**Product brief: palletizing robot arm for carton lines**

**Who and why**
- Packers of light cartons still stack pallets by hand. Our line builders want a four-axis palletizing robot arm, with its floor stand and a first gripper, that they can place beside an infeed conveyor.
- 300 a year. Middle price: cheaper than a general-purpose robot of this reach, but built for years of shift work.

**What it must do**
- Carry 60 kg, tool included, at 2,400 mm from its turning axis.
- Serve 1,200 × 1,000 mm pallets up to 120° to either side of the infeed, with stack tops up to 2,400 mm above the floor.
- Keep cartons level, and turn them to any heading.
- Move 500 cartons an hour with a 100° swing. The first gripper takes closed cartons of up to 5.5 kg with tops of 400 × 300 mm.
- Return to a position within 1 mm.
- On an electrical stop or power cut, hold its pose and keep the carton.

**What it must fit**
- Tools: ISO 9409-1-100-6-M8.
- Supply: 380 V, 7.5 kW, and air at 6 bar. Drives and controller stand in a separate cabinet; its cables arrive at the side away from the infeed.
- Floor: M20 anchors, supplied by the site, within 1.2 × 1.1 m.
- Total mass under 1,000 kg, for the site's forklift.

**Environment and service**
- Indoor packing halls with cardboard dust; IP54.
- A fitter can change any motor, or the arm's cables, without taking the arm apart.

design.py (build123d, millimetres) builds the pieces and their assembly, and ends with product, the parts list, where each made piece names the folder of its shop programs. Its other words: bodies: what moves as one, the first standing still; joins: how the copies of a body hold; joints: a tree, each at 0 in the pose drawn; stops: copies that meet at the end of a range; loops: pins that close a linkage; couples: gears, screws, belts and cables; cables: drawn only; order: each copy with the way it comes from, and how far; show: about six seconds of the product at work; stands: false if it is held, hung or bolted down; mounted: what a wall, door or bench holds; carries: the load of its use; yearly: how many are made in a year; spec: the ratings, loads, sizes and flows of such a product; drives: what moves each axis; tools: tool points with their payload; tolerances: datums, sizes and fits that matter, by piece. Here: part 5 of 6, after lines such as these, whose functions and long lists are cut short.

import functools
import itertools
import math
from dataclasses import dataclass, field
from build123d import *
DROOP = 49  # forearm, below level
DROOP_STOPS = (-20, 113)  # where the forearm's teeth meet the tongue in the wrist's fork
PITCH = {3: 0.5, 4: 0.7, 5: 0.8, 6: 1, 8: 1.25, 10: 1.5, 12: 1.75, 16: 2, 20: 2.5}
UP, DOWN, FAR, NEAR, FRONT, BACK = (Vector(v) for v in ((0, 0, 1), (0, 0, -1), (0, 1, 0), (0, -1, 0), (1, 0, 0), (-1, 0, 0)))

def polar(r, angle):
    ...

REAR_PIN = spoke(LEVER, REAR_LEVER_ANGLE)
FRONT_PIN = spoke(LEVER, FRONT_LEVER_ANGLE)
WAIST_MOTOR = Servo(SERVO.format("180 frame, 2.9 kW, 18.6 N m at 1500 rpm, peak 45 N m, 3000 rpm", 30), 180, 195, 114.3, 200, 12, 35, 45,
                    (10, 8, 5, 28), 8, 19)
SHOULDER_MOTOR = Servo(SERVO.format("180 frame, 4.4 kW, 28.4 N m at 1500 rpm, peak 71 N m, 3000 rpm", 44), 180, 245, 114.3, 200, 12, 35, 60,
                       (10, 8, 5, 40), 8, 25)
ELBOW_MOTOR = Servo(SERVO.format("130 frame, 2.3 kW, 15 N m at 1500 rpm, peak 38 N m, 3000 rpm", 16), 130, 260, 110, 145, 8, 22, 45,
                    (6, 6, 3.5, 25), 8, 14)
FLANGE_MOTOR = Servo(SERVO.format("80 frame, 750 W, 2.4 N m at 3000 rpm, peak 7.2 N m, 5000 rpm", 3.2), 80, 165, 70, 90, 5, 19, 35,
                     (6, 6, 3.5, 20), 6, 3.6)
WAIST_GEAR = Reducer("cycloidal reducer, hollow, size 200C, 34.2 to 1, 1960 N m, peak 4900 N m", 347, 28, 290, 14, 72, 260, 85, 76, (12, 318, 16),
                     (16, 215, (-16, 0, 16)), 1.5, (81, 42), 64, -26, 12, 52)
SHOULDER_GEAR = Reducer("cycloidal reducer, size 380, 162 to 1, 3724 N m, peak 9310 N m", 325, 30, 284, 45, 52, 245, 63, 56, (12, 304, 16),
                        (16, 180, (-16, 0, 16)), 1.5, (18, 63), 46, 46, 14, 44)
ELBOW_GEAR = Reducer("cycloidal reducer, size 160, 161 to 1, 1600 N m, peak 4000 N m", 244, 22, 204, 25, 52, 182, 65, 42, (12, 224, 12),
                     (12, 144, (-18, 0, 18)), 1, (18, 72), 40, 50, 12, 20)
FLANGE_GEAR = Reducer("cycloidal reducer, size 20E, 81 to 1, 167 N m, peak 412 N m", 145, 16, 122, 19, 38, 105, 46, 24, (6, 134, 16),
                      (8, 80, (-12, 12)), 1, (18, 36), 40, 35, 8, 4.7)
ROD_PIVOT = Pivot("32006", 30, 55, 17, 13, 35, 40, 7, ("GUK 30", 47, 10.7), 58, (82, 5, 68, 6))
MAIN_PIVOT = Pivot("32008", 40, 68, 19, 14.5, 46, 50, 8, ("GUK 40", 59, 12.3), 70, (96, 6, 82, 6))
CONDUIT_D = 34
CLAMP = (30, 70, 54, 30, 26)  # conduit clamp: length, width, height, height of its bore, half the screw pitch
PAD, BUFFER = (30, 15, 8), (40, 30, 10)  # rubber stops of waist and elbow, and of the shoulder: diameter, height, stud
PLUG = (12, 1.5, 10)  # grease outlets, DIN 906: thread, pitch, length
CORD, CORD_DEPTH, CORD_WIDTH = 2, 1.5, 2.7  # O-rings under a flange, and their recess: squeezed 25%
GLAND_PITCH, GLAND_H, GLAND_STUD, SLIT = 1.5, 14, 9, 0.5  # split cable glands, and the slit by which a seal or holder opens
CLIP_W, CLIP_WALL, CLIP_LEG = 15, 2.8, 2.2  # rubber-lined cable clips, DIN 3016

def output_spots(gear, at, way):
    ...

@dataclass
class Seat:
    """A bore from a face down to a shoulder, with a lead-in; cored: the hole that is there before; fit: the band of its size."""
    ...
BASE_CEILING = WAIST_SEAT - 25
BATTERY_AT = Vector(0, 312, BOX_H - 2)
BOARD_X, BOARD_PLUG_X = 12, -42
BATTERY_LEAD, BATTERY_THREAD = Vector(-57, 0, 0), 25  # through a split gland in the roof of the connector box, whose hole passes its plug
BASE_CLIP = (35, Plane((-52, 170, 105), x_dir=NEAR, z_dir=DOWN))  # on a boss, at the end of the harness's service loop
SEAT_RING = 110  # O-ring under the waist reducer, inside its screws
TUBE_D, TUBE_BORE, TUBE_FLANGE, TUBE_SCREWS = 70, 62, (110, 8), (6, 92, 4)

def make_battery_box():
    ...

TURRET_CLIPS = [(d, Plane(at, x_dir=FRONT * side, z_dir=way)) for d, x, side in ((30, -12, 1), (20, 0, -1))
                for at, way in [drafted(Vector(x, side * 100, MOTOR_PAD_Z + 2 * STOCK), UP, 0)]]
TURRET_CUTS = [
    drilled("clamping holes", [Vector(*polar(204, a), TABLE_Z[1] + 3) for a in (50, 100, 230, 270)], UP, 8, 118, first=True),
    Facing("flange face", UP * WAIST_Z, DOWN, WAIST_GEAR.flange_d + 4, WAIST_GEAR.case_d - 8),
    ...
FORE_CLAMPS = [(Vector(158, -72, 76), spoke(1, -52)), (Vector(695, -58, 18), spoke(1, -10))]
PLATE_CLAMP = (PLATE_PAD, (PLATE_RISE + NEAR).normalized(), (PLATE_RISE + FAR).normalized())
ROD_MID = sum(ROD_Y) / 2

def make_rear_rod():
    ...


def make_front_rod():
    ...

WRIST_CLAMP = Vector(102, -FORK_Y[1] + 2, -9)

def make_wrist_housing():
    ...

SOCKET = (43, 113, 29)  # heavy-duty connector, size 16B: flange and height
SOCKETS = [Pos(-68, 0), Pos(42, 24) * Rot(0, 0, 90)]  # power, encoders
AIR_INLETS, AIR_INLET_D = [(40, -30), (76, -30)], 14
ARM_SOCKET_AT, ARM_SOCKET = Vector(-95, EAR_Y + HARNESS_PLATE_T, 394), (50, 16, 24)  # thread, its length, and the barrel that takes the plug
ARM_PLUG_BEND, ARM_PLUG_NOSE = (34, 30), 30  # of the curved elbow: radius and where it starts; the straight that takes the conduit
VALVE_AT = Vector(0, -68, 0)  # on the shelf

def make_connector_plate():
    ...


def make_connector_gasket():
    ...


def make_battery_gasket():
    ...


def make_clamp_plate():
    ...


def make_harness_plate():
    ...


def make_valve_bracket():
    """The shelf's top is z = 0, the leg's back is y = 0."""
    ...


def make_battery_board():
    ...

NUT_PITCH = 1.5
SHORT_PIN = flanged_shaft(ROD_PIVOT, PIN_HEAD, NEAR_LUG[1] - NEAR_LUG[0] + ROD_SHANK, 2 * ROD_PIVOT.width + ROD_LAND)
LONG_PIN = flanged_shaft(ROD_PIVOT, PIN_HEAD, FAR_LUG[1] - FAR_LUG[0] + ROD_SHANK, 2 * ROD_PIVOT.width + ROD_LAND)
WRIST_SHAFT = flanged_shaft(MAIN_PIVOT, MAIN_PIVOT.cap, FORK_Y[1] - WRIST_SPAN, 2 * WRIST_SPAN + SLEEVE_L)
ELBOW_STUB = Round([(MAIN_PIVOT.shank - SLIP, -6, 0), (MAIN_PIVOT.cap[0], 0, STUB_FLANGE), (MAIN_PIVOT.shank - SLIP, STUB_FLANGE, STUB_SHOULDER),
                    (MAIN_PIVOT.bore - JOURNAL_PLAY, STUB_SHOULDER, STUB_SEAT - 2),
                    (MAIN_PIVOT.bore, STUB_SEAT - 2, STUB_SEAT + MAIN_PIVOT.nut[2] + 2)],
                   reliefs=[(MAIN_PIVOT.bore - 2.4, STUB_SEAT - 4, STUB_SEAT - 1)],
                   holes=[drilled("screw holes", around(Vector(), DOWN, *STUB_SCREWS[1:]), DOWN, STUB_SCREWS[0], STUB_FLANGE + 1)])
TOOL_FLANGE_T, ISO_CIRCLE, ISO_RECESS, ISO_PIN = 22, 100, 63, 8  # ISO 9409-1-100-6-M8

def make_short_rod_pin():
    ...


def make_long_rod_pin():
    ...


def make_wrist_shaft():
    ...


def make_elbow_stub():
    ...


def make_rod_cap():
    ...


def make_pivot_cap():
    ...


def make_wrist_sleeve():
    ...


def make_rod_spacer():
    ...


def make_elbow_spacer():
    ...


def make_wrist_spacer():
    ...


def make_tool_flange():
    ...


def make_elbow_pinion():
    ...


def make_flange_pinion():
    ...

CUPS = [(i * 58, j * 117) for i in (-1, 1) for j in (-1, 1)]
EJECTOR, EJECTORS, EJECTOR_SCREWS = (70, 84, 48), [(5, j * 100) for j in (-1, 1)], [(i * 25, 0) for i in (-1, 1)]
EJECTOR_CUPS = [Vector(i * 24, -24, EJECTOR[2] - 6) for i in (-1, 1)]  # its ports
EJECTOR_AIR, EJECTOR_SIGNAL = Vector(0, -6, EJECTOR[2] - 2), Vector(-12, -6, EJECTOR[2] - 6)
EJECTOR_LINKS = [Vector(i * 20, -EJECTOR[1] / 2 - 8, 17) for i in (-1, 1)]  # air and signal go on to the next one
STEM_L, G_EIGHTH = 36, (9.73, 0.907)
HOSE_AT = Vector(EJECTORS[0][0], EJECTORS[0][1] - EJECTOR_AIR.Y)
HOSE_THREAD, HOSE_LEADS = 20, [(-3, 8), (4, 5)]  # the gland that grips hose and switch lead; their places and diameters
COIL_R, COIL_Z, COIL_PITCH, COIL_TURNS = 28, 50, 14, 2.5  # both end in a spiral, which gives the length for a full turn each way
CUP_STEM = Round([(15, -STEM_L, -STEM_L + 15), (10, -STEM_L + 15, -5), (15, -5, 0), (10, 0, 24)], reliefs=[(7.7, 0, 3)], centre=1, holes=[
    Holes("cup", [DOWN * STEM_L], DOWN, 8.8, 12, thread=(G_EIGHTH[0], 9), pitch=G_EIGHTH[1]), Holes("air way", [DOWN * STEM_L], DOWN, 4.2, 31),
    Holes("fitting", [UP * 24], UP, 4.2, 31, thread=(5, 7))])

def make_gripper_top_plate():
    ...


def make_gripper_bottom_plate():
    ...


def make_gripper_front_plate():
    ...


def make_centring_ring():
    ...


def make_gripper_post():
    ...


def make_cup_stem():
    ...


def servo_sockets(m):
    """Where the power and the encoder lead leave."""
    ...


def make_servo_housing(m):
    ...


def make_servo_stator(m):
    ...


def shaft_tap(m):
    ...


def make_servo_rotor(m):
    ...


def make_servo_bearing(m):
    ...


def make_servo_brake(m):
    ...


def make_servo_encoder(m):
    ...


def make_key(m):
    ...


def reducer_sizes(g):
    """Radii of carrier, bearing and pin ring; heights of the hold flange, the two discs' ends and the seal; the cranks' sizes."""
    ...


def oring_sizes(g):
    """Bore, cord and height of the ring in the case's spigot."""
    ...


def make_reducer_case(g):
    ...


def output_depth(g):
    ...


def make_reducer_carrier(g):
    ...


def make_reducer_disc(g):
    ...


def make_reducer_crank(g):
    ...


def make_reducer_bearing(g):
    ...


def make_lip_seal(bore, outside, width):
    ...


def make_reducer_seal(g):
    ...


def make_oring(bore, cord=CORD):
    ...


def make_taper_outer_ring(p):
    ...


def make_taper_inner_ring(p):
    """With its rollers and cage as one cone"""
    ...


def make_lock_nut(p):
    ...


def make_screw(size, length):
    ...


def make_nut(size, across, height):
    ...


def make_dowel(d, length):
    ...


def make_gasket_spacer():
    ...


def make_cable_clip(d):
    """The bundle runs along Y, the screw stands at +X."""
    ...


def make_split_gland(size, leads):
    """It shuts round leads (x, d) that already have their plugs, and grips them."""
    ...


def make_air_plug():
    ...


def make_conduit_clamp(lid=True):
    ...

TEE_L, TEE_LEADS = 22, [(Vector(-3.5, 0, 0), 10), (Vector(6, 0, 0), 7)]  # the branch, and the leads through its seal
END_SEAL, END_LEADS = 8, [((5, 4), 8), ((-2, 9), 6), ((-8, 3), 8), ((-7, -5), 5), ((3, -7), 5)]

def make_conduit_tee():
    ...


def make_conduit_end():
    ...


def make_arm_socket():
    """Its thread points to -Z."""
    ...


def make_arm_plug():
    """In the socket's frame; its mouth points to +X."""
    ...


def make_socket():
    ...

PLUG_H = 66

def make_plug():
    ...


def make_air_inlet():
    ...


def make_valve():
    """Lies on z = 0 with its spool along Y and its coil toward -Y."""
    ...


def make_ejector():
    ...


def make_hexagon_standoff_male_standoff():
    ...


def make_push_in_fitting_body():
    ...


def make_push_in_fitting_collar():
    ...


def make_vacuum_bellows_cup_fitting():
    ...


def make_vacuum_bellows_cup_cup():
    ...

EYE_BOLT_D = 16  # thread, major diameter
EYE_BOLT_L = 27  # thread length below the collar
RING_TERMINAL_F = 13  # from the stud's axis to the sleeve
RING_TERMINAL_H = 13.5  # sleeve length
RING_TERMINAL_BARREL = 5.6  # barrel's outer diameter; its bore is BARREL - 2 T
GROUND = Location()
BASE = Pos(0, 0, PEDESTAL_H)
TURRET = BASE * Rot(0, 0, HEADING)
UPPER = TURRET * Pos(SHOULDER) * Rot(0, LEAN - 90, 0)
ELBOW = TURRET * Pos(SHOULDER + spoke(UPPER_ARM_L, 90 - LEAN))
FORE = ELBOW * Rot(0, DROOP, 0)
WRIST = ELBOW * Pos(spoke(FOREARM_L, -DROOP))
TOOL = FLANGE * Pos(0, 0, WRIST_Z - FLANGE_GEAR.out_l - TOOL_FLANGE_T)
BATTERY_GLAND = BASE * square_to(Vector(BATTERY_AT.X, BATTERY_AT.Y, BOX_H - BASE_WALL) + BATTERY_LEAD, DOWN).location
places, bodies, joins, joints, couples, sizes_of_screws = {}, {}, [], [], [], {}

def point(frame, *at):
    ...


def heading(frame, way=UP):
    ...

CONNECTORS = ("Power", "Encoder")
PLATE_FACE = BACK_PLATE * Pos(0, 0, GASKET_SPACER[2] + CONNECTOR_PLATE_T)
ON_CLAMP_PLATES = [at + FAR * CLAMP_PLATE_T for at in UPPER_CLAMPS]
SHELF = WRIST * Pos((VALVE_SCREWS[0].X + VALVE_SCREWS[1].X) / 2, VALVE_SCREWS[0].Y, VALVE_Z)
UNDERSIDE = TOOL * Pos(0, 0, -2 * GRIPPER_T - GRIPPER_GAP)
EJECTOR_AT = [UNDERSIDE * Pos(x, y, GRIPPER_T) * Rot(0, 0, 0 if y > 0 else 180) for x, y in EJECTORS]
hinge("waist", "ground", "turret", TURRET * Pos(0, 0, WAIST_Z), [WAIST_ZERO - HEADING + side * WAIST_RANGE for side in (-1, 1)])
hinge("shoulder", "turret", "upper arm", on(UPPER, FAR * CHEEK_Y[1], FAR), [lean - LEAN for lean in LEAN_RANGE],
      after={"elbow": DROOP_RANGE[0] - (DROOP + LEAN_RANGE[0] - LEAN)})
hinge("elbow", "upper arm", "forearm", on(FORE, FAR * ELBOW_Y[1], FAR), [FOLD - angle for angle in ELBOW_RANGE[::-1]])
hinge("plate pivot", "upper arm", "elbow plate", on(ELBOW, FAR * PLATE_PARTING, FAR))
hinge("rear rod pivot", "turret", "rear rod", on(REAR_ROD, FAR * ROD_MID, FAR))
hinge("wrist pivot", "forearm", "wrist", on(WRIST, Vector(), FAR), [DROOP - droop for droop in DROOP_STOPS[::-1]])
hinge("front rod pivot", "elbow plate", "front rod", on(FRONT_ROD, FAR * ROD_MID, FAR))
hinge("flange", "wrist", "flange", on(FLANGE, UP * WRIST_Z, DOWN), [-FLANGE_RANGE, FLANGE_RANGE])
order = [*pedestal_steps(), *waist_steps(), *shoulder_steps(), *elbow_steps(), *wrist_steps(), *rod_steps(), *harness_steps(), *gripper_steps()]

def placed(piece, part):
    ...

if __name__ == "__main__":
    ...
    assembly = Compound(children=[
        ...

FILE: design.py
        *placed("Elbow motor housing", make_servo_housing(ELBOW_MOTOR)),  # Elbow motor housing
        *placed("Elbow motor stator", make_servo_stator(ELBOW_MOTOR)),  # Elbow motor stator
        *placed("Elbow motor brake", make_servo_brake(ELBOW_MOTOR)),  # Elbow motor brake
        *placed("Elbow motor encoder", make_servo_encoder(ELBOW_MOTOR)),  # Elbow motor encoder
        *placed("Elbow motor bearing", make_servo_bearing(ELBOW_MOTOR)),  # Elbow motor bearing
        *placed("Elbow motor rotor", make_servo_rotor(ELBOW_MOTOR)),  # Elbow motor rotor
        *placed("Key 6x6x25", make_key(ELBOW_MOTOR)),  # Key 6x6x25
        *placed("Elbow pinion", make_elbow_pinion()),  # Elbow pinion
        *placed("Elbow stub", make_elbow_stub()),  # Elbow stub
        *placed("Lock nut GUK 40", make_lock_nut(MAIN_PIVOT)),  # Lock nut GUK 40
        *placed("Pivot cap", make_pivot_cap()),  # Pivot cap
        *placed("Wrist housing", make_wrist_housing()),  # Wrist housing
        *placed("Flange reducer case", make_reducer_case(FLANGE_GEAR)),  # Flange reducer case
        *placed("Flange reducer main bearing", make_reducer_bearing(FLANGE_GEAR)),  # Flange reducer main bearing
        *placed("Flange reducer carrier", make_reducer_carrier(FLANGE_GEAR)),  # Flange reducer carrier
        *placed("Flange reducer rear disc", make_reducer_disc(FLANGE_GEAR)),  # Flange reducer rear disc
        *placed("Flange reducer front disc", make_reducer_disc(FLANGE_GEAR)),  # Flange reducer front disc
        *placed("Flange reducer crank", make_reducer_crank(FLANGE_GEAR)),  # Flange reducer crank
        *placed("Flange reducer seal", make_reducer_seal(FLANGE_GEAR)),  # Flange reducer seal
        *placed("Flange reducer O-ring", make_oring(*oring_sizes(FLANGE_GEAR)[:2])),  # Flange reducer O-ring
        *placed("Tool flange", make_tool_flange()),  # Tool flange
        *placed("Flange motor housing", make_servo_housing(FLANGE_MOTOR)),  # Flange motor housing
        *placed("Flange motor stator", make_servo_stator(FLANGE_MOTOR)),  # Flange motor stator
        *placed("Flange motor brake", make_servo_brake(FLANGE_MOTOR)),  # Flange motor brake
        *placed("Flange motor encoder", make_servo_encoder(FLANGE_MOTOR)),  # Flange motor encoder
        *placed("Flange motor bearing", make_servo_bearing(FLANGE_MOTOR)),  # Flange motor bearing
        *placed("Flange motor rotor", make_servo_rotor(FLANGE_MOTOR)),  # Flange motor rotor
        *placed("Key 6x6x20", make_key(FLANGE_MOTOR)),  # Key 6x6x20
        *placed("Flange pinion", make_flange_pinion()),  # Flange pinion
        *placed("Wrist shaft", make_wrist_shaft()),  # Wrist shaft
        *placed("Wrist sleeve", make_wrist_sleeve()),  # Wrist sleeve
        *placed("Wrist spacer", make_wrist_spacer()),  # Wrist spacer
        *placed("Elbow spacer", make_elbow_spacer()),  # Elbow spacer
        *placed("Rod spacer", make_rod_spacer()),  # Rod spacer
        *placed("Rear rod", make_rear_rod()),  # Rear rod
        *placed("Short rod pin", make_short_rod_pin()),  # Short rod pin
        *placed("Bearing 32006 outer ring", make_taper_outer_ring(ROD_PIVOT)),  # Bearing 32006 outer ring
        *placed("Bearing 32006 inner ring", make_taper_inner_ring(ROD_PIVOT)),  # Bearing 32006 inner ring
        *placed("Seal 40x55", make_lip_seal(ROD_PIVOT.shank, ROD_PIVOT.outside, ROD_PIVOT.seal_w)),  # Seal 40x55
        *placed("Lock nut GUK 30", make_lock_nut(ROD_PIVOT)),  # Lock nut GUK 30
        *placed("Rod cap", make_rod_cap()),  # Rod cap
        *placed("Long rod pin", make_long_rod_pin()),  # Long rod pin
        *placed("Front rod", make_front_rod()),  # Front rod
        *placed("Connector plate", make_connector_plate()),  # Connector plate
        *placed("Power socket", make_socket()),  # Power socket
        *placed("Encoder socket", make_socket()),  # Encoder socket
        *placed("Air inlet", make_air_inlet()),  # Air inlet
        *placed("Air inlet nut", make_nut(AIR_INLET_D, 17, 4)),  # Air inlet nut
        *placed("Power plug", make_plug()),  # Power plug
        *placed("Encoder plug", make_plug()),  # Encoder plug
        *placed("Valve bracket", make_valve_bracket()),  # Valve bracket
        *placed("Valve", make_valve()),  # Valve
        *placed("Nut M4, thread lock", make_nut(4, 7, 3.2)),  # Nut M4, thread lock
        *placed("Air plug", make_air_plug()),  # Air plug
        *placed("Connector gasket", make_connector_gasket()),  # Connector gasket
        *placed("Gasket spacer", make_gasket_spacer()),  # Gasket spacer
        *placed("Standoff", make_hexagon_standoff_male_standoff()),  # Standoff
        *placed("Battery board", make_battery_board()),  # Battery board
        *placed("Battery gasket", make_battery_gasket()),  # Battery gasket
        *placed("Battery box", make_battery_box()),  # Battery box
        *placed("Cable clip 30", make_cable_clip(30)),  # Cable clip 30
        *placed("Cable clip 20", make_cable_clip(20)),  # Cable clip 20
        *placed("Harness plate", make_harness_plate()),  # Harness plate
        *placed("Arm socket", make_arm_socket()),  # Arm socket
        *placed("Arm socket nut", make_nut(ARM_SOCKET[0], 60, 6)),  # Arm socket nut
        *placed("Arm plug", make_arm_plug()),  # Arm plug
        *placed("Clamp plate", make_clamp_plate()),  # Clamp plate
        *placed("Conduit clamp", make_conduit_clamp()),  # Conduit clamp
        *placed("Conduit tee", make_conduit_tee()),  # Conduit tee
        *placed("Conduit end", make_conduit_end()),  # Conduit end
        *placed("Gripper top plate", make_gripper_top_plate()),  # Gripper top plate
        *placed("Centring ring", make_centring_ring()),  # Centring ring
        *placed("Hose gland", make_split_gland(HOSE_THREAD, HOSE_LEADS)),  # Hose gland
        *placed("Dowel 8x16", make_dowel(ISO_PIN, 16)),  # Dowel 8x16
        *placed("Gripper front plate", make_gripper_front_plate()),  # Gripper front plate
        *placed("Gripper post", make_gripper_post()),  # Gripper post
        *placed("Gripper bottom plate", make_gripper_bottom_plate()),  # Gripper bottom plate
        *placed("Cup stem", make_cup_stem()),  # Cup stem
        *placed("Nut M10, thread lock", make_nut(10, 16, 8.4)),  # Nut M10, thread lock
        *placed("Hose fitting", make_push_in_fitting_body()),  # Hose fitting
        *placed("Hose fitting collar", make_push_in_fitting_collar()),  # Hose fitting collar
        *placed("Vacuum cup fitting", make_vacuum_bellows_cup_fitting()),  # Vacuum cup fitting
        *placed("Vacuum cup", make_vacuum_bellows_cup_cup()),  # Vacuum cup
        *placed("Ejector", make_ejector()),  # Ejector
        *placed("Screw M3x5, thread lock", make_screw(3, 5)),  # Screw M3x5, thread lock
        *placed("Screw M4x8, thread lock", make_screw(4, 8)),  # Screw M4x8, thread lock
        *placed("Hatch screw M4x12, thread lock", make_screw(4, 12)),  # Hatch screw M4x12, thread lock
        *placed("Screw M4x12, thread lock", make_screw(4, 12)),  # Screw M4x12, thread lock
        *placed("Screw M4x20, thread lock", make_screw(4, 20)),  # Screw M4x20, thread lock
        *placed("Screw M4x30, thread lock", make_screw(4, 30)),  # Screw M4x30, thread lock
        *placed("Screw M5x16, thread lock", make_screw(5, 16)),  # Screw M5x16, thread lock
        *placed("Screw M5x20, thread lock", make_screw(5, 20)),  # Screw M5x20, thread lock
        *placed("Screw M6x12, thread lock", make_screw(6, 12)),  # Screw M6x12, thread lock
        *placed("Screw M6x16, thread lock", make_screw(6, 16)),  # Screw M6x16, thread lock
        *placed("Screw M6x20, thread lock", make_screw(6, 20)),  # Screw M6x20, thread lock
        *placed("Screw M6x25, thread lock", make_screw(6, 25)),  # Screw M6x25, thread lock
        *placed("Screw M6x30, thread lock", make_screw(6, 30)),  # Screw M6x30, thread lock
        *placed("Screw M6x100, thread lock", make_screw(6, 100)),  # Screw M6x100, thread lock
        *placed("Screw M8x20, thread lock", make_screw(8, 20)),  # Screw M8x20, thread lock
        *placed("Screw M8x25, thread lock", make_screw(8, 25)),  # Screw M8x25, thread lock
        *placed("Screw M8x30, thread lock", make_screw(8, 30)),  # Screw M8x30, thread lock
        *placed("Screw M8x100, thread lock", make_screw(8, 100)),  # Screw M8x100, thread lock
        *placed("Screw M8x160, thread lock", make_screw(8, 160)),  # Screw M8x160, thread lock
        *placed("Screw M12x35, thread lock", make_screw(12, 35)),  # Screw M12x35, thread lock
        *placed("Screw M12x45, thread lock", make_screw(12, 45)),  # Screw M12x45, thread lock
        *placed("Screw M12x50, thread lock", make_screw(12, 50)),  # Screw M12x50, thread lock
        *placed("Screw M16x50, thread lock", make_screw(16, 50)),  # Screw M16x50, thread lock
        *placed("Screw M16x60, thread lock", make_screw(16, 60)),  # Screw M16x60, thread lock
        *placed("Screw M20x80, thread lock", make_screw(20, 80)),  # Screw M20x80, thread lock
    ])


# ---------------------------------------------------------------- the product
YELLOW, BLUE_GREY, BLACK = "#f2a616 paint", "#8aa0b8 paint", "#16181c paint"


def made(name, material, finish, **more):
    return name, {"folder": name.lower().replace(" ", "_"), "material": material, "finish": finish, **more}


def bought(name, what, finish=None, material=None, grams=None, **more):
    return name, {key: value for key, value in dict(bought=what, finish=finish, material=material, grams=grams, **more).items() if value is not None}


def thread(male, d, start, end, pitch=None):
    return {"male": male, "d": d, "pitch": pitch or PITCH[d], "from": list(start), "to": list(end)}


def nut_thread(shaft):
    """The thread on a pin or shaft, from its relief to its end."""
    d, z0, z1 = shaft.reliefs[0]
    ends = (z0, shaft.ends[0]) if z0 < 0 else (z1, shaft.ends[1])
    return [thread(True, round(d + 2.4), UP * ends[0], UP * ends[1], NUT_PITCH)]


def motor_pieces(axis, m):
    shares = {"housing": (0.31, BLACK, "aluminium"), "stator": (0.34, "copper", "electrical steel, copper"),
              "rotor": (0.26, "ground steel", "steel, magnets"),
              "bearing": (0.015, "ground steel", "bearing steel 100Cr6"), "brake": (0.05, "zinc steel", "steel"),
              "encoder": (0.01, "green plastic", "plastic")}
    tap = [thread(False, m.tap, UP * m.shaft_l, UP * (m.shaft_l - shaft_tap(m)))]
    return [bought(f"{axis} motor {part}", m.name, finish, material, round(1000 * m.kg * share), threads=tap if part == "rotor" else None)
            for part, (share, finish, material) in shares.items()]


def reducer_pieces(axis, g):
    taps = [thread(False, g.out_screws[0], p, p + DOWN * output_depth(g)) for p in output_spots(g, UP * g.out_l, UP)]
    shares = {"case": (0.27, YELLOW, "ductile iron"), "carrier": (0.415 if g.spur_z > 0 else 0.454, "ground steel", "ductile iron"),
              **{f"{side} disc": (0.085, "ground steel", "bearing steel 100Cr6") for side in ("front", "rear")},
              "crank": (0.03 if g.spur_z > 0 else 0.017, "ground steel", "case-hardened steel 16MnCr5"),
              "main bearing": (0.026, "ground steel", "bearing steel 100Cr6")}
    bore, cord, _ = oring_sizes(g)
    seal = f"rotary shaft seal {g.out_d} x {2 * reducer_sizes(g)[0][1]:g} x 6, type A, nbr"
    return [bought(f"{axis} reducer O-ring", f"ORING {bore:g}x{cord}"),
            bought(f"{axis} reducer seal", seal, "black rubber", "rubber NBR", g.out_d // 4),
            *(bought(f"{axis} reducer {part}", g.name, finish, material, round(1000 * g.kg * share), threads=taps if part == "carrier" else None)
              for part, (share, finish, material) in shares.items())]


def pivot_pieces(p, outer, inner, nut):
    name = f"taper roller bearing {p.bearing}, {p.bore} x {p.outside} x {p.width}"
    return [bought(f"Bearing {p.bearing} outer ring", name, "ground steel", "bearing steel 100Cr6", outer),
            bought(f"Bearing {p.bearing} inner ring", name, "ground steel", "bearing steel 100Cr6", inner),
            bought(f"Seal {p.shank}x{p.outside}", f"rotary shaft seal {p.shank} x {p.outside} x {p.seal_w}, type A, nbr", "black rubber",
                   "rubber NBR", p.outside // 3),
            bought(f"Lock nut {p.nut[0]}", f"self-locking bearing nut {p.nut[0]}, M{p.bore}x{NUT_PITCH}, with nylon insert", "zinc steel",
                   "steel", nut, threads=[thread(False, p.bore, Vector(), UP * p.nut[2], NUT_PITCH)])]


def seat_fits(cuts):
    """Reducer seats, lands and the bores for pins set the lengths of the links; the other seats are cut in line with them, and are held closer."""
    return [{"at": list(cut.at - cut.way * cut.depth / 2), "d": cut.d, "size": cut.fit, "ra": 1.6,
             "position": 0.15 if cut.name.endswith(("reducer seat", "land", "pin bore", "stub pilot")) else 0.05}
            for cut in cuts if isinstance(cut, Seat) and cut.fit]


def turned_fits(steps, band):
    return [{"at": [0, 0, (z0 + z1) / 2], "d": d, "size": band, "ra": 0.8} for d, z0, z1 in steps]


def fitted(features):
    return {"general": "ISO 2768-mK", "features": features}


def link_fits(cuts, face, bore):
    """A long link is measured from a face and a bore at one of its ends. Its seats have the band that the router holds over that length, so
    a rod matches its arm within 0.15; the two of one eye are bored from its land. The motor pilot takes 0.055 of the pinion's 0.12 of backlash."""
    facing, seat = (next(cut for cut in cuts if cut.name == name) for name in (face, bore))
    datums = [facing.at + UP * (facing.size / 2 - 5), seat.at - seat.way * seat.depth / 2 + UP * seat.d / 2]
    return {**fitted([{**fit, "position": 0.15} for fit in seat_fits(cuts)]), "datums": [list(at) for at in datums]}


def route(d, finish, *points):
    """A cable through (body, frame, point, direction) in the links' frames."""
    return {"d": d, "finish": finish, "through": [[body, point(frame, Vector(at)), heading(frame, Vector(way).normalized())]
                                                  for body, frame, at, way in points]}


def through_clamp(body, frame, at, run, way):
    return [(body, frame, at + way * CLAMP[3] + run * side * CLAMP[0] / 2, run) for side in (-1, 1)]


def through_clip(body, frame, clip, spot, way):
    """spot: the cable's place in the bundle."""
    d, seat = clip
    return body, frame * seat.location, (spot[0], 0, d / 2 + CLIP_WALL + spot[1]), way


def socket_back(socket, along):
    return "ground", PLATE_FACE * SOCKETS[socket], (0, along, -14), DOWN


def into_terminal(body, which):
    return body, places["Earth terminal"][which], (RING_TERMINAL_F + RING_TERMINAL_H, 0, RING_TERMINAL_BARREL / 2), BACK


# The base's loom lies once round the bell before its clip, so that the connector plate draws 250 mm off its window
SERVICE_LOOP = [((50, 218, 48), (0.2, -1, -0.3)), ((98, 110, 28), (0.6, -1, -0.2)), ((138, -10, 24), NEAR), ((0, -145, 24), BACK),
                ((-140, -15, 30), (0.05, 1, 0.1)), ((-126, 88, 56), (0.1, 1, 0.35)), ((-104, 148, 77), (0.95, 1, 0.4))]


def in_bundle(line, spot):
    """Points beside the bundle's middle line; spot: to its right and down."""
    across = [(Vector(at), Vector(way).normalized(), Vector(way).cross(UP).normalized()) for at, way in line]
    return [("ground", BASE, at + right * spot[0] + way.cross(right) * spot[1], way) for at, way, right in across]


def to_tube(spot):
    wide, (d, seat) = [1.3 * v for v in spot], BASE_CLIP
    z = seat.origin.Z - d / 2 - CLIP_WALL
    rise = [((-1, 149, z), (1, -1, 0)), ((18, 84, z), (-0.15, -1, 0.03)), ((6, 23, z + 23), (-0.25, -1, 1))]
    return [*in_bundle(SERVICE_LOOP, spot), through_clip("ground", BASE, BASE_CLIP, spot, NEAR), *in_bundle(rise, spot),
            ("ground", BASE, (-wide[0], -wide[1], BASE_CEILING - 12), UP)]


def up_the_waist(start, spot, arch, side, turret_spot):
    """From the connector plate round the service loop and through the base's clip, up the cable tube and over the guide to a clip on the turret.

    It is torsion cable for 360 degrees a metre, and twists over the 0.6 m between the clips."""
    return [start, *to_tube(spot), *(("turret", TURRET, at, way) for at, way in arch),
            through_clip("turret", TURRET, TURRET_CLIPS[side], turret_spot, FAR)]


def to_arm_socket(x, z):
    return "turret", TURRET, ARM_SOCKET_AT + Vector(x, -ARM_SOCKET[1], z), FAR


def motor_lead(body, axis, m, which):
    return body, places[f"{axis} motor housing"][0], servo_sockets(m)[which], NEAR


def from_conduit(lead):
    y, z = END_LEADS[lead][0]
    return "wrist", WRIST, WRIST_CLAMP + Vector(CLAMP[0] / 2, y - CLAMP[3], z), FRONT


def from_tee(lead):
    return "forearm", places["Conduit tee"][0], TEE_LEADS[lead][0] + UP * (CLAMP[2] + TEE_L), UP


def half_loop(body, frame, start, end):
    """Up from start, over, and down to end."""
    reach = Vector(end.X - start.X, end.Y - start.Y) / 2
    turns = [polar(1, angle) for angle in range(0, 181, 45)]
    return [*((body, frame, start + reach * (1 - cos) + UP * reach.length * sin, reach * sin + UP * reach.length * cos) for cos, sin in turns),
            (body, frame, end, DOWN)]


def gripper_hoses():
    hoses = []
    for x, y in CUPS:
        port = min(((UNDERSIDE.inverse() * at * Pos(p)).position for at in EJECTOR_AT for p in EJECTOR_CUPS),
                   key=lambda p: math.dist((p.X, p.Y), (x, y)))
        hoses.append(route(6, "blue plastic", *half_loop("flange", UNDERSIDE, port, Vector(x, y, 43))))
    links = [route(d, finish, ("flange", EJECTOR_AT[0], EJECTOR_LINKS[k], NEAR), ("flange", EJECTOR_AT[1], EJECTOR_LINKS[1 - k], FAR))
             for k, (d, finish) in enumerate(((6, "blue plastic"), (5, "grey plastic")))]
    return hoses + links


def to_gripper(lead, port):
    """The hanging loop and the spiral, which wrap round the flange as it turns, and the way down through the gland."""
    x = HOSE_LEADS[lead][0]
    loop = [((293, -138, -29), (0.1, 0.2, -1)), ((278, -170, -108), (-0.7, -0.4, -1)), ((222, -176, -138), (-1, 0.4, 0.1))]
    beside, end, turns = Vector(x, 0, x - HOSE_LEADS[0][0]), HOSE_AT + FRONT * x, [k / 8 for k in range(round(8 * COIL_TURNS), -1, -1)]
    coil = [(end + Vector(-COIL_PITCH * turn, COIL_R * (cos - 1), COIL_Z + COIL_R * sin), (COIL_PITCH / math.tau / COIL_R, sin, -cos))
            for turn in turns for cos, sin in [polar(1, 360 * turn)]]
    return [*(("wrist", WRIST, Vector(at) + beside, way) for at, way in loop), *(("flange", TOOL, at, way) for at, way in coil),
            *(("flange", TOOL, end + UP * z, DOWN) for z in (GLAND_H, -GLAND_STUD)), ("flange", EJECTOR_AT[0], port, DOWN)]


# The arm's loom begins at the arm plug, and is renewed as one spare. Its leads for the elbow motor leave by the T-piece, the others by the end
# holder; both open, and their seals are slit, so that no plug has to pass a hole.
# They are not drawn inside the conduit
ELBOW_BRANCH = through_clamp("forearm", FORE, *FORE_CLAMPS[0], NEAR)[1]
CONDUIT = [("turret", TURRET, ARM_SOCKET_AT + Vector(ARM_PLUG_BEND[0] + ARM_PLUG_NOSE, sum(ARM_PLUG_BEND), 0), FRONT),
           ("turret", TURRET, (135, 343, 367), (1, 0.4, 0.15)), ("upper arm", UPPER, (-101, 367, -90), (1, 0, 0)),
           *(spot for at in ON_CLAMP_PLATES for spot in through_clamp("upper arm", UPPER, at, FRONT, FAR)),
           ("upper arm", UPPER, (998, 362, 19), (1, 0.7, -0.1)),
           ("elbow plate", ELBOW, (171, 365, 102), (0.55, -0.5, 1)), *through_clamp("elbow plate", ELBOW, *PLATE_CLAMP),
           ("elbow plate", ELBOW, (111, 115, 351), (-0.4, -1, 0.6)),
           ("elbow plate", ELBOW, (109, -42, 362), (0.35, -1, -0.4)), ("forearm", FORE, (-36, -128, 281), (1, 0.15, -0.4)),
           *through_clamp("forearm", FORE, *FORE_CLAMPS[0], NEAR), ("forearm", FORE, (300, -105, -30), (1, 0, -0.3)),
           *through_clamp("forearm", FORE, *FORE_CLAMPS[1], NEAR),
           ("forearm", FORE, (960, -125, -62), (1, -0.1, 0)), through_clamp("wrist", WRIST, WRIST_CLAMP, FRONT, NEAR)[0],
           ("wrist", WRIST, WRIST_CLAMP + Vector(CLAMP[0] / 2 - END_SEAL, -CLAMP[3], 0), FRONT)]

# Supply, all from the controller's cabinet (380 V, 50 Hz, 7.5 kW), which holds the isolator and a breaker or fuse for each rail,
# and whose two-channel stop circuit (buttons, gate of the fence, hand valve of the air) ramps the drives down, cuts them and lets the brakes close.
# If the mains fail, the drives ramp down on the arm's own energy, and a 24 V buffer keeps the brakes open until they stand.
# If the waist's drive trips, its braking resistors stop it with 12 N m at most, and its brake, which bears no weight, closes at rest.
#   drive 1, 380 V, 12 A (30 A peak): power socket, cable tube, 4 x 2.5 + 2 x 0.75 to the waist motor and its brake
#   drive 2, 380 V, 17 A (42 A peak): power socket, cable tube, 4 x 4 + 2 x 0.75 to the shoulder motor and its brake
#   drive 3, 380 V, 9 A (22 A peak) and drive 4, 3 A (9 A peak): power socket, cable tube, arm socket and plug, the conduit,
#     to the elbow and flange motors and their brakes
#   earth: power socket to the screws in the base and on the turret; the fourth core of each motor's cable to its housing,
#     and by the bare flange to the link that carries it
#   24 V, 4 A, buffered for 2 s: the four brakes, each from its drive's brake output
#   24 V, 0.5 A: encoder socket, arm socket and plug, the conduit; the valve from an output, the two vacuum switches to inputs
#   5 V, 0.4 A: the four encoders, each from its drive, by the encoder socket; 3.6 V, under 1 mA, fused: their turn counters, from the battery board
#   air, 6 bar: hand valve outside the fence, inlet, arm socket and plug, hose in the conduit, valve, the two ejectors, the four cups;
#     the valve is open at rest, so a stop doesn't drop the carton
cables = [
    route(22, "black rubber", ("ground", PLATE_FACE * SOCKETS[0], (0, 0, SOCKET[2] + PLUG_H + 26), UP),
          ("ground", BASE, (43, 620, -56), (-0.1, 0.1, -1)), ("ground", GROUND, (22, 512, 299), (-0.1, -0.1, -1)),
          ("ground", GROUND, (-60, 680, 11), (-0.3, 1, 0))),
    route(14, "black rubber", ("ground", PLATE_FACE * SOCKETS[1], (0, 0, SOCKET[2] + PLUG_H + 26), UP),
          ("ground", BASE, (3, 602, -60), (0.1, 0, -1)), ("ground", GROUND, (-10, 520, 300), (0, -0.1, -1)),
          ("ground", GROUND, (-90, 680, 7), (-0.3, 1, 0))),
    route(8, "blue plastic", ("ground", PLATE_FACE, (*AIR_INLETS[0], 12), UP), ("ground", BASE, (-15, 570, -70), DOWN),
          ("ground", GROUND, (-25, 520, 300), (0, -0.1, -1)), ("ground", GROUND, (-105, 680, 4), (-0.3, 1, 0))),
    route(12, "black rubber", *up_the_waist(socket_back(0, 26), (-4, -10), [((19, 1, 361), (-0.25, 0.15, 1)), ((12, 27, 397), (-0.1, 1, 0.5))], 0,
                                            (7, -4)), ("turret", TURRET, (-16, 220, 416), (-1, 0.9, 0.9)),
                                            ("turret", TURRET, (-119, 197, 477), (-0.9, -1, 0.3)), motor_lead("turret", "Waist", WAIST_MOTOR, 0)),
    route(7, "black rubber", *up_the_waist(socket_back(1, -10), (-2, -1),
                                           [((-9, -4, 344), (0.15, -0.15, 1)), ((-10, 42, 422), (-0.25, 1, 0.25))], 0, (-2, 11)),
          ("turret", TURRET, (-48, 176, 477), (-0.6, 0.2, 1)), ("turret", TURRET, (-120, 154, 548), (-1, -0.9, 0.5)),
          motor_lead("turret", "Waist", WAIST_MOTOR, 1)),
    route(14, "black rubber", *up_the_waist(socket_back(0, -28), (-3, 10), [((4, 4, 357), (0.05, -0.25, 1)), ((5, -33, 399), (0, -1, 0.35))], 1,
                                            (-3, 0)), ("turret", TURRET, (-10, -197, 454), (-0.3, -0.6, 1)),
                                            ("turret", TURRET, (10, -226, 544), (1, -0.1, 1)), motor_lead("turret", "Shoulder", SHOULDER_MOTOR, 0)),
    route(7, "black rubber", *up_the_waist(socket_back(1, 10), (7, 11),
                                           [((3, -14, 346), (-0.1, 0.1, 1)), ((-20, -41, 402), (-0.35, -1, 0.1))], 1, (7, 0)),
          ("turret", TURRET, (4, -274, 483), (0.6, -0.6, 1)), motor_lead("turret", "Shoulder", SHOULDER_MOTOR, 1)),
    route(16, "black rubber", *up_the_waist(socket_back(0, -8), (9, 0), [((-11, -19, 341), (-0.05, 0.05, 1)), ((-21, 17, 397), (-0.15, 1, 0.5))], 0,
                                            (-6, 0)), ("turret", TURRET, (-61, 164, 402), (-1, 0.5, 0)), to_arm_socket(-9, 4)),
    route(11, "black rubber", *up_the_waist(socket_back(1, 30), (-11, 0), [((20, -13, 348), (-0.05, 0.05, 1)), ((10, 39, 422), (-0.25, 1, 0.15))], 0,
                                            (6, 7)), ("turret", TURRET, (-44, 168, 416), (-1, 0.6, -0.1)), to_arm_socket(10, 6)),
    route(8, "blue plastic", *up_the_waist(("ground", PLATE_FACE, (*AIR_INLETS[0], -22), DOWN), (6, -12),
                                           [((-20, 2, 333), (0, -0.1, 1)), ((-4, 20, 391), (0.25, 1, 0.5))], 0, (-1, -10)),
                                           ("turret", TURRET, (-52, 168, 386), (-1, 0.6, -0.1)), to_arm_socket(2, -12)),
    route(4, "#9fb820 plastic", socket_back(0, -38), *in_bundle(SERVICE_LOOP[:3], (-18, -12)), ("ground", BASE, (112, -112, 80), (-1, -0.3, 0.8)),
          ("ground", BASE, (76, -75, 146), (0, 1, 0.6)), into_terminal("ground", 1)),
    route(4, "#9fb820 plastic", socket_back(0, 38), *to_tube((-12.5, -8.5)), ("turret", TURRET, (25, 6, 368), (-0.05, -0.15, 1)),
          ("turret", TURRET, (25, 32, 399), (0.55, 1, 0.15)), into_terminal("turret", 0)),
    route(4, "grey plastic", *half_loop("ground", BASE, BATTERY_AT + Vector(BOARD_X + BOARD_PLUG_X, 0, 15), BATTERY_AT + BATTERY_LEAD),
          ("ground", BATTERY_GLAND, (0, 0, GLAND_H), UP), ("ground", BASE, (-75, 300, 125), (-1, -0.6, -1)),
          ("ground", BASE, (-108, 215, 60), (0, -1, -0.6)), ("ground", BASE, (-85, 170, 22), FRONT), ("ground", BASE, (-70, 290, 60), (0, 1, 1)),
          ("ground", PLATE_FACE * SOCKETS[1], (0, -30, -14), UP)),
    route(CONDUIT_D, "#d4d8e0 plastic", *CONDUIT[:CONDUIT.index(ELBOW_BRANCH) + 1]),
    route(CONDUIT_D, "#d4d8e0 plastic", *CONDUIT[CONDUIT.index(ELBOW_BRANCH):]),
    route(10, "black rubber", from_tee(0), ("forearm", FORE, (156, -212, 42), (-0.2, -0.8, -1)), motor_lead("forearm", "Elbow", ELBOW_MOTOR, 0)),
    route(7, "black rubber", from_tee(1), ("forearm", FORE, (165, -260, 30), (-0.2, -1, -0.6)), motor_lead("forearm", "Elbow", ELBOW_MOTOR, 1)),
    route(8, "black rubber", from_conduit(0), ("wrist", WRIST, (165, -122, 40), (0.1, 0, 1)), ("wrist", WRIST, (145, -91, 102), (-0.3, 1, 0.7)),
          motor_lead("wrist", "Flange", FLANGE_MOTOR, 0)),
    route(6, "black rubber", from_conduit(1), ("wrist", WRIST, (164, -124, 60), (-0.1, 0.1, 1)),
          ("wrist", WRIST, (146, -77, 140), (0.1, 1, 0.7)), motor_lead("wrist", "Flange", FLANGE_MOTOR, 1)),
    route(8, "blue plastic", from_conduit(2), ("wrist", WRIST, (148, -145, 10), (0.6, -0.8, 1)),
          ("wrist", SHELF, VALVE_AT + Vector(-31.5, 10, 11), FRONT)),
    route(5, "grey plastic", from_conduit(3), ("wrist", WRIST, (172, -180, 36), (0.3, -1, 1)),
          ("wrist", WRIST, (213, -223, 70), (1, -0.5, -0.1)), ("wrist", SHELF, VALVE_AT + Vector(30, -65, 21), DOWN)),
    route(8, "black plastic", ("wrist", SHELF, VALVE_AT + Vector(31.5, 0, 11), FRONT), *to_gripper(0, EJECTOR_AIR)),
    route(5, "black rubber", from_conduit(4), ("wrist", WRIST, (245, -142, 6), (1, -0.2, 0)), *to_gripper(1, EJECTOR_SIGNAL)),
    *gripper_hoses(),
]
STEEL, IRON, DUCTILE, CAST_ALUMINIUM, ALUMINIUM = "mild steel S235", "cast iron", "ductile iron", "aluminium A356", "aluminium 6061-T6"
ALLOY, CASE_STEEL, C45, SHEET = "alloy steel 42CrMo4", "case-hardening steel 16MnCr5", "steel C45", "steel DC01"
FREE_CUTTING, RUBBER, FOAM = "free-cutting steel 11SMnPb30", "rubber NBR", "foam"
BELLOWS_CUP = "vacuum bellows suction cup 50 mm, 1.5 folds, 15 mm stroke, nitrile, G1/8 male, 66 N"
ARM_CONNECTOR = ("circular hybrid connector set M50, keyed, IP65, with coupling ring and elbow for conduit NW 29: 8 crimp contacts 500 V 25 A, "
                 "26 of 5 A, one air contact 8 mm")
CUP_STEM_THREAD = [thread(True, 10, UP * CUP_STEM.reliefs[0][2], UP * CUP_STEM.ends[1])]
# The screws that show are painted with their link; here all of one name have one finish
SCREW_FINISH = {"Screw M4x12": "blackened steel", "Hatch screw M4x12": YELLOW,
                **{f"Screw {size}": YELLOW for size in ("M5x16", "M6x16", "M6x30", "M12x45", "M12x50", "M20x80")}}
DRIVES = {"Waist": (WAIST_MOTOR, WAIST_GEAR, 1960, 4700, 120), "Shoulder": (SHOULDER_MOTOR, SHOULDER_GEAR, 3680, 9200, 110),
          "Elbow": (ELBOW_MOTOR, ELBOW_GEAR, 1600, 4000, 110), "Flange": (FLANGE_MOTOR, FLANGE_GEAR, 155, 412, 300)}

product = {
    "name": "Four-axis palletizing robot arm",
    "yearly": 300,
    "pieces": dict([
        *[made(name, STEEL, BLUE_GREY) for name in ("Foot strip", "Leg", "Rail", "Gusset", "Top plate")],
        *[made(name, IRON, YELLOW) for name in ("Base", "Turret")],
        *[made(name, DUCTILE, YELLOW) for name in ("Rod bracket", "Upper arm", "Elbow plate", "Rear rod", "Front rod")],
        *[made(name, CAST_ALUMINIUM, YELLOW) for name in ("Forearm", "Wrist housing", "Battery box")],
        # Only the heads and flanges of these are painted; their journals and threads are masked
        *[made(name, ALLOY, YELLOW, threads=nut_thread(shaft))
          for name, shaft in (("Short rod pin", SHORT_PIN), ("Long rod pin", LONG_PIN), ("Wrist shaft", WRIST_SHAFT), ("Elbow stub", ELBOW_STUB))],
        *[made(name, ALUMINIUM, YELLOW) for name in ("Rod cap", "Pivot cap")],
        *[made(name, C45, "blackened steel") for name in ("Wrist sleeve", "Cable tube", "Tool flange")],
        *[made(name, C45, "ground steel") for name in ("Rod spacer", "Elbow spacer", "Wrist spacer")],
        *[made(name, CASE_STEEL, "ground steel")
          for name in ("Centre gear", "Centre wheel", "Waist pinion", "Shoulder pinion", "Elbow pinion", "Flange pinion")],
        *[made(name, STEEL, YELLOW) for name in ("Connector plate", "Harness plate", "Hub cover", "Stop pin")],
        made("Hatch cover", SHEET, YELLOW), made("Oval cover", SHEET, BLACK), made("Clamp plate", SHEET, BLACK), made("Valve bracket", STEEL, BLACK),
        made("Connector gasket", FOAM, "black foam"), made("Battery gasket", RUBBER, "black rubber"), made("Battery board", "FR4", "green plastic"),
        *[made(name, ALUMINIUM, "aluminium")
          for name in ("Gripper top plate", "Gripper bottom plate", "Gripper front plate", "Gripper post", "Centring ring", "Cable guide")],
        made("Cup stem", FREE_CUTTING, "zinc steel", threads=CUP_STEM_THREAD),
        *[piece for axis, (m, g, *_) in DRIVES.items() for piece in motor_pieces(axis, m) + reducer_pieces(axis, g)],
        *pivot_pieces(ROD_PIVOT, 56, 114, 70), *pivot_pieces(MAIN_PIVOT, 89, 181, 115),
        *[bought(f"Bearing 6818 {side} ring", "thin section ball bearing 6818-2RS, 90 x 115 x 13, sealed", "ground steel", "bearing steel 100Cr6",
                 140) for side in ("outer", "inner")],
        bought("Seal 70x90", "rotary shaft seal 70 x 90 x 10, type A, nbr", "black rubber", "rubber NBR", 45),
        *[bought(name, f"ISO4762 M{size}x{length}", SCREW_FINISH.get(name.split(",")[0], "zinc steel"))
          for name, (size, length) in sizes_of_screws.items()],
        *[bought(f"Nut M{size}, thread lock", f"ISO4032 M{size}") for size in (4, 10, 20)], bought("Washer M20", "ISO7089 M20"),
        bought("Eye bolt", "eye bolt DIN580 M16, 700 kg, steel C15E, zinc-plated", YELLOW, "forged steel C15E", 273,
               threads=[thread(True, EYE_BOLT_D, DOWN * EYE_BOLT_L, Vector())]),
        *[bought(f"O-ring {bore}x{CORD}", f"ORING {bore}x{CORD}")
          for bore in sorted({TUBE_D, SEAT_RING, *(round(m.pilot) for m, *_ in DRIVES.values())})],
        *[bought(f"Cable clip {d}", f"rubber-lined cable clip DIN 3016, {d} mm, band {CLIP_W}, M6", "black rubber", "zinc steel, rubber EPDM",
                 6 + d // 2) for d, _ in (BASE_CLIP, *TURRET_CLIPS)],
        bought("Toothed lock washer", "toothed lock washer DIN 6798 A 6.4, for M6", "zinc steel", "spring steel, zinc", 0.36),
        *[bought(name, f"split cable gland M{size}x{GLAND_PITCH}, slit seal for {leads}, with strain relief, polyamide", "black plastic", "PA6", grams,
                 threads=[thread(True, size, DOWN * GLAND_STUD, Vector(), GLAND_PITCH)])
          for name, size, leads, grams in (("Battery gland", BATTERY_THREAD, "4 mm", 14), ("Hose gland", HOSE_THREAD, "8 and 5 mm", 9))],
        bought("Earth terminal", "crimp ring terminal M6, yellow, 4-6 mm2", "tin", "copper, tinned", 1.87),
        bought("Earth terminal sleeve", "crimp ring terminal M6, yellow, 4-6 mm2", "yellow plastic", "pvc", 0.19),
        bought("Gasket spacer", "round spacer M5 x 4, bore 5.3, outside 8, aluminium", "aluminium", "aluminium", 0.3),
        bought("Air plug", "push-in blanking plug 8 mm", "black plastic", "pom", 2),
        bought("Dowel 12x30", "ISO2338 12x30"), bought("Dowel 8x16", "ISO2338 8x16"), bought("Dowel 20x40", "ISO2338 20x40"),
        *[bought(f"Key {w}x{h}x{length}", f"parallel key DIN 6885 A {w} x {h} x {length}", "steel", C45, round(w * h * length / 135))
          for w, h, _, length in {m.key for m, *_ in DRIVES.values()}],
        bought("Grease nipple", "grease nipple M6, DIN 71412 A, straight", "zinc steel", "zinc steel", 3.1,
               threads=[thread(True, 6, DOWN * 5.5, Vector())]),
        bought("Grease plug", "taper screw plug DIN906 M12x1.5, steel, hexagon socket 6", "zinc steel", "steel", 7,
               threads=[thread(True, PLUG[0], DOWN * PLUG[2], Vector(), PLUG[1])]),
        *[bought(f"Stop pad {d}x{height}", f"polyurethane stop buffer {d} x {height}, stud M{stud}", "black rubber", "polyurethane rubber", grams,
                 threads=[thread(True, stud, DOWN * (stud + 1), Vector())]) for (d, height, stud), grams in ((PAD, 20), (BUFFER, 65))],
        bought("Conduit clamp", "conduit holder NW 29, with hinged lid, polyamide", "black plastic", "PA6", 45),
        bought("Conduit tee", "hinged conduit T-piece NW 29 with foot, sealed, branch with a slit two-hole cable seal, polyamide",
               "black plastic", "PA6", 60),
        bought("Conduit end", "conduit end holder NW 29, with hinged lid and a slit five-hole cable seal, polyamide", "black plastic", "PA6", 52),
        bought("Hub plug", "hole plug 75 mm, domed, panel 3", "black plastic", "PA6", 15),
        bought("Arm socket", ARM_CONNECTOR, "black plastic", "aluminium", 150,
               threads=[thread(True, ARM_SOCKET[0], DOWN * ARM_SOCKET[1], Vector(), GLAND_PITCH)]),
        bought("Arm plug", ARM_CONNECTOR, "black plastic", "aluminium", 260),
        bought("Arm socket nut", "lock nut M50x1.5, 60 across flats, aluminium", "black plastic", "aluminium", 18,
               threads=[thread(False, ARM_SOCKET[0], Vector(), UP * 6, GLAND_PITCH)]),
        bought("Standoff", "male-female hexagon standoff M3 x 6 + 6, 5.5 across flats, brass", "brass", "brass", 1.41,
               threads=[thread(True, 3, DOWN * 0.75, DOWN * 6), thread(False, 3, UP * 6, UP * 1.5)]),
        *[bought(f"{kind} {part}", f"heavy-duty connector set size 16B, housing with latches, hood with gland, keyed {insert}, "
                 "in clip-in modules with sealed crimp contacts", finish, "aluminium", grams)
          for kind, insert, hood in zip(CONNECTORS, ("power inserts 500 V 40 A", "signal inserts 250 V 10 A"), ("#6f7784 paint", BLACK))
          for part, finish, grams in (("socket", "grey paint", 260), ("plug", hood, 340))],
        bought("Air inlet", "push-in bulkhead fitting M14x1, 8 mm tube, 10 bar", "nickel", "brass", 28,
               threads=[thread(True, AIR_INLET_D, DOWN * 22, Vector(), 1)]),
        bought("Air inlet nut", "hex lock nut M14x1, 17 across flats, 4 high", "nickel", "brass", 3,
               threads=[thread(False, AIR_INLET_D, Vector(), UP * 4, 1)]),
        bought("Valve", "pneumatic solenoid valve 3/2, G1/4, 24 V DC, open at rest, with push-in fittings", "#2a3042 plastic", "aluminium", 220),
        bought("Ejector", "vacuum ejector 6 bar, 100 l/min, with filter, silencer, vacuum switch 24 V, through supply and plugs for its spare ports",
               "#4c5560 paint", "aluminium", 380, threads=[thread(False, 4, Vector(*p), Vector(*p, 12)) for p in EJECTOR_SCREWS]),
        bought("Hose fitting", "push-in pneumatic fitting M5, 6 mm tube, straight, 10 bar", "nickel", "brass", 10.8,
               threads=[thread(True, 5, Vector(), DOWN * 4)]),
        bought("Hose fitting collar", "push-in pneumatic fitting M5, 6 mm tube, straight, 10 bar", "black plastic", "pom", 0.26),
        bought("Vacuum cup fitting", BELLOWS_CUP, "nickel", "brass", 19,
               threads=[thread(True, G_EIGHTH[0], Vector(), UP * 7.5, G_EIGHTH[1])]),
        bought("Vacuum cup", BELLOWS_CUP, "black rubber", "nitrile rubber", 11.7, flexible=True),
    ]),
    "bodies": bodies,
    "joins": joins,
    "joints": joints,
    "loops": [{"between": ["rear rod", "elbow plate"], "at": point(ELBOW, REAR_PIN + FAR * ROD_MID), "axis": heading(TURRET, FAR)},
              {"between": ["front rod", "wrist"], "at": point(WRIST, FRONT_PIN + FAR * ROD_MID), "axis": heading(TURRET, FAR)}],
    "couples": couples,
    "stops": [{"joint": "wrist pivot", "at": DROOP - droop, "between": ["Forearm-1", "Wrist housing-1"]} for droop in DROOP_STOPS],
    "drives": [{"joint": axis.lower(), "by": [f"{axis} motor stator-1", f"{axis} motor rotor-1"], "rated": rated, "peak": peak, "speed": speed,
                "brake": True} for axis, (_, _, rated, peak, speed) in DRIVES.items()],
    # The arm's rating; heavier loads than cartons of 5.5 kg take another tool. The four cups of this one hold 264 N. Loaded moves and ramped
    # stops keep within 7 m/s2: the carton then needs 131 N at a friction of 0.5. If the shoulder's drive trips on the way down, its brake shuts
    # at once, and it needs 250 N. All brakes shutting at full speed would throw it, so the cell's fence must catch a carton.
    "tools": [{"on": "Tool flange-1", "at": point(TOOL, 0, 0, 0), "payload_kg": 60}],
    "carries": [{"on": ["Tool flange-1"], "newtons": 590}],
    "cables": cables,
    "order": order,
    "show": [{"move": {"shoulder": 22, "elbow": -18}, "seconds": 0.6},  # down to a carton
             {"move": {"shoulder": -6, "elbow": 6}, "seconds": 0.9},  # lift it
             {"move": {"waist": -100, "flange": 90, "shoulder": 5, "elbow": -34}, "seconds": 1.9},  # swing over the pallet
             {"move": {"shoulder": 32, "elbow": -50}, "seconds": 1},  # set it down
             {"move": {"shoulder": 0, "elbow": -20}, "seconds": 0.6},
             {"move": {"waist": 0, "flange": 0, "elbow": 0}, "seconds": 1.3}],
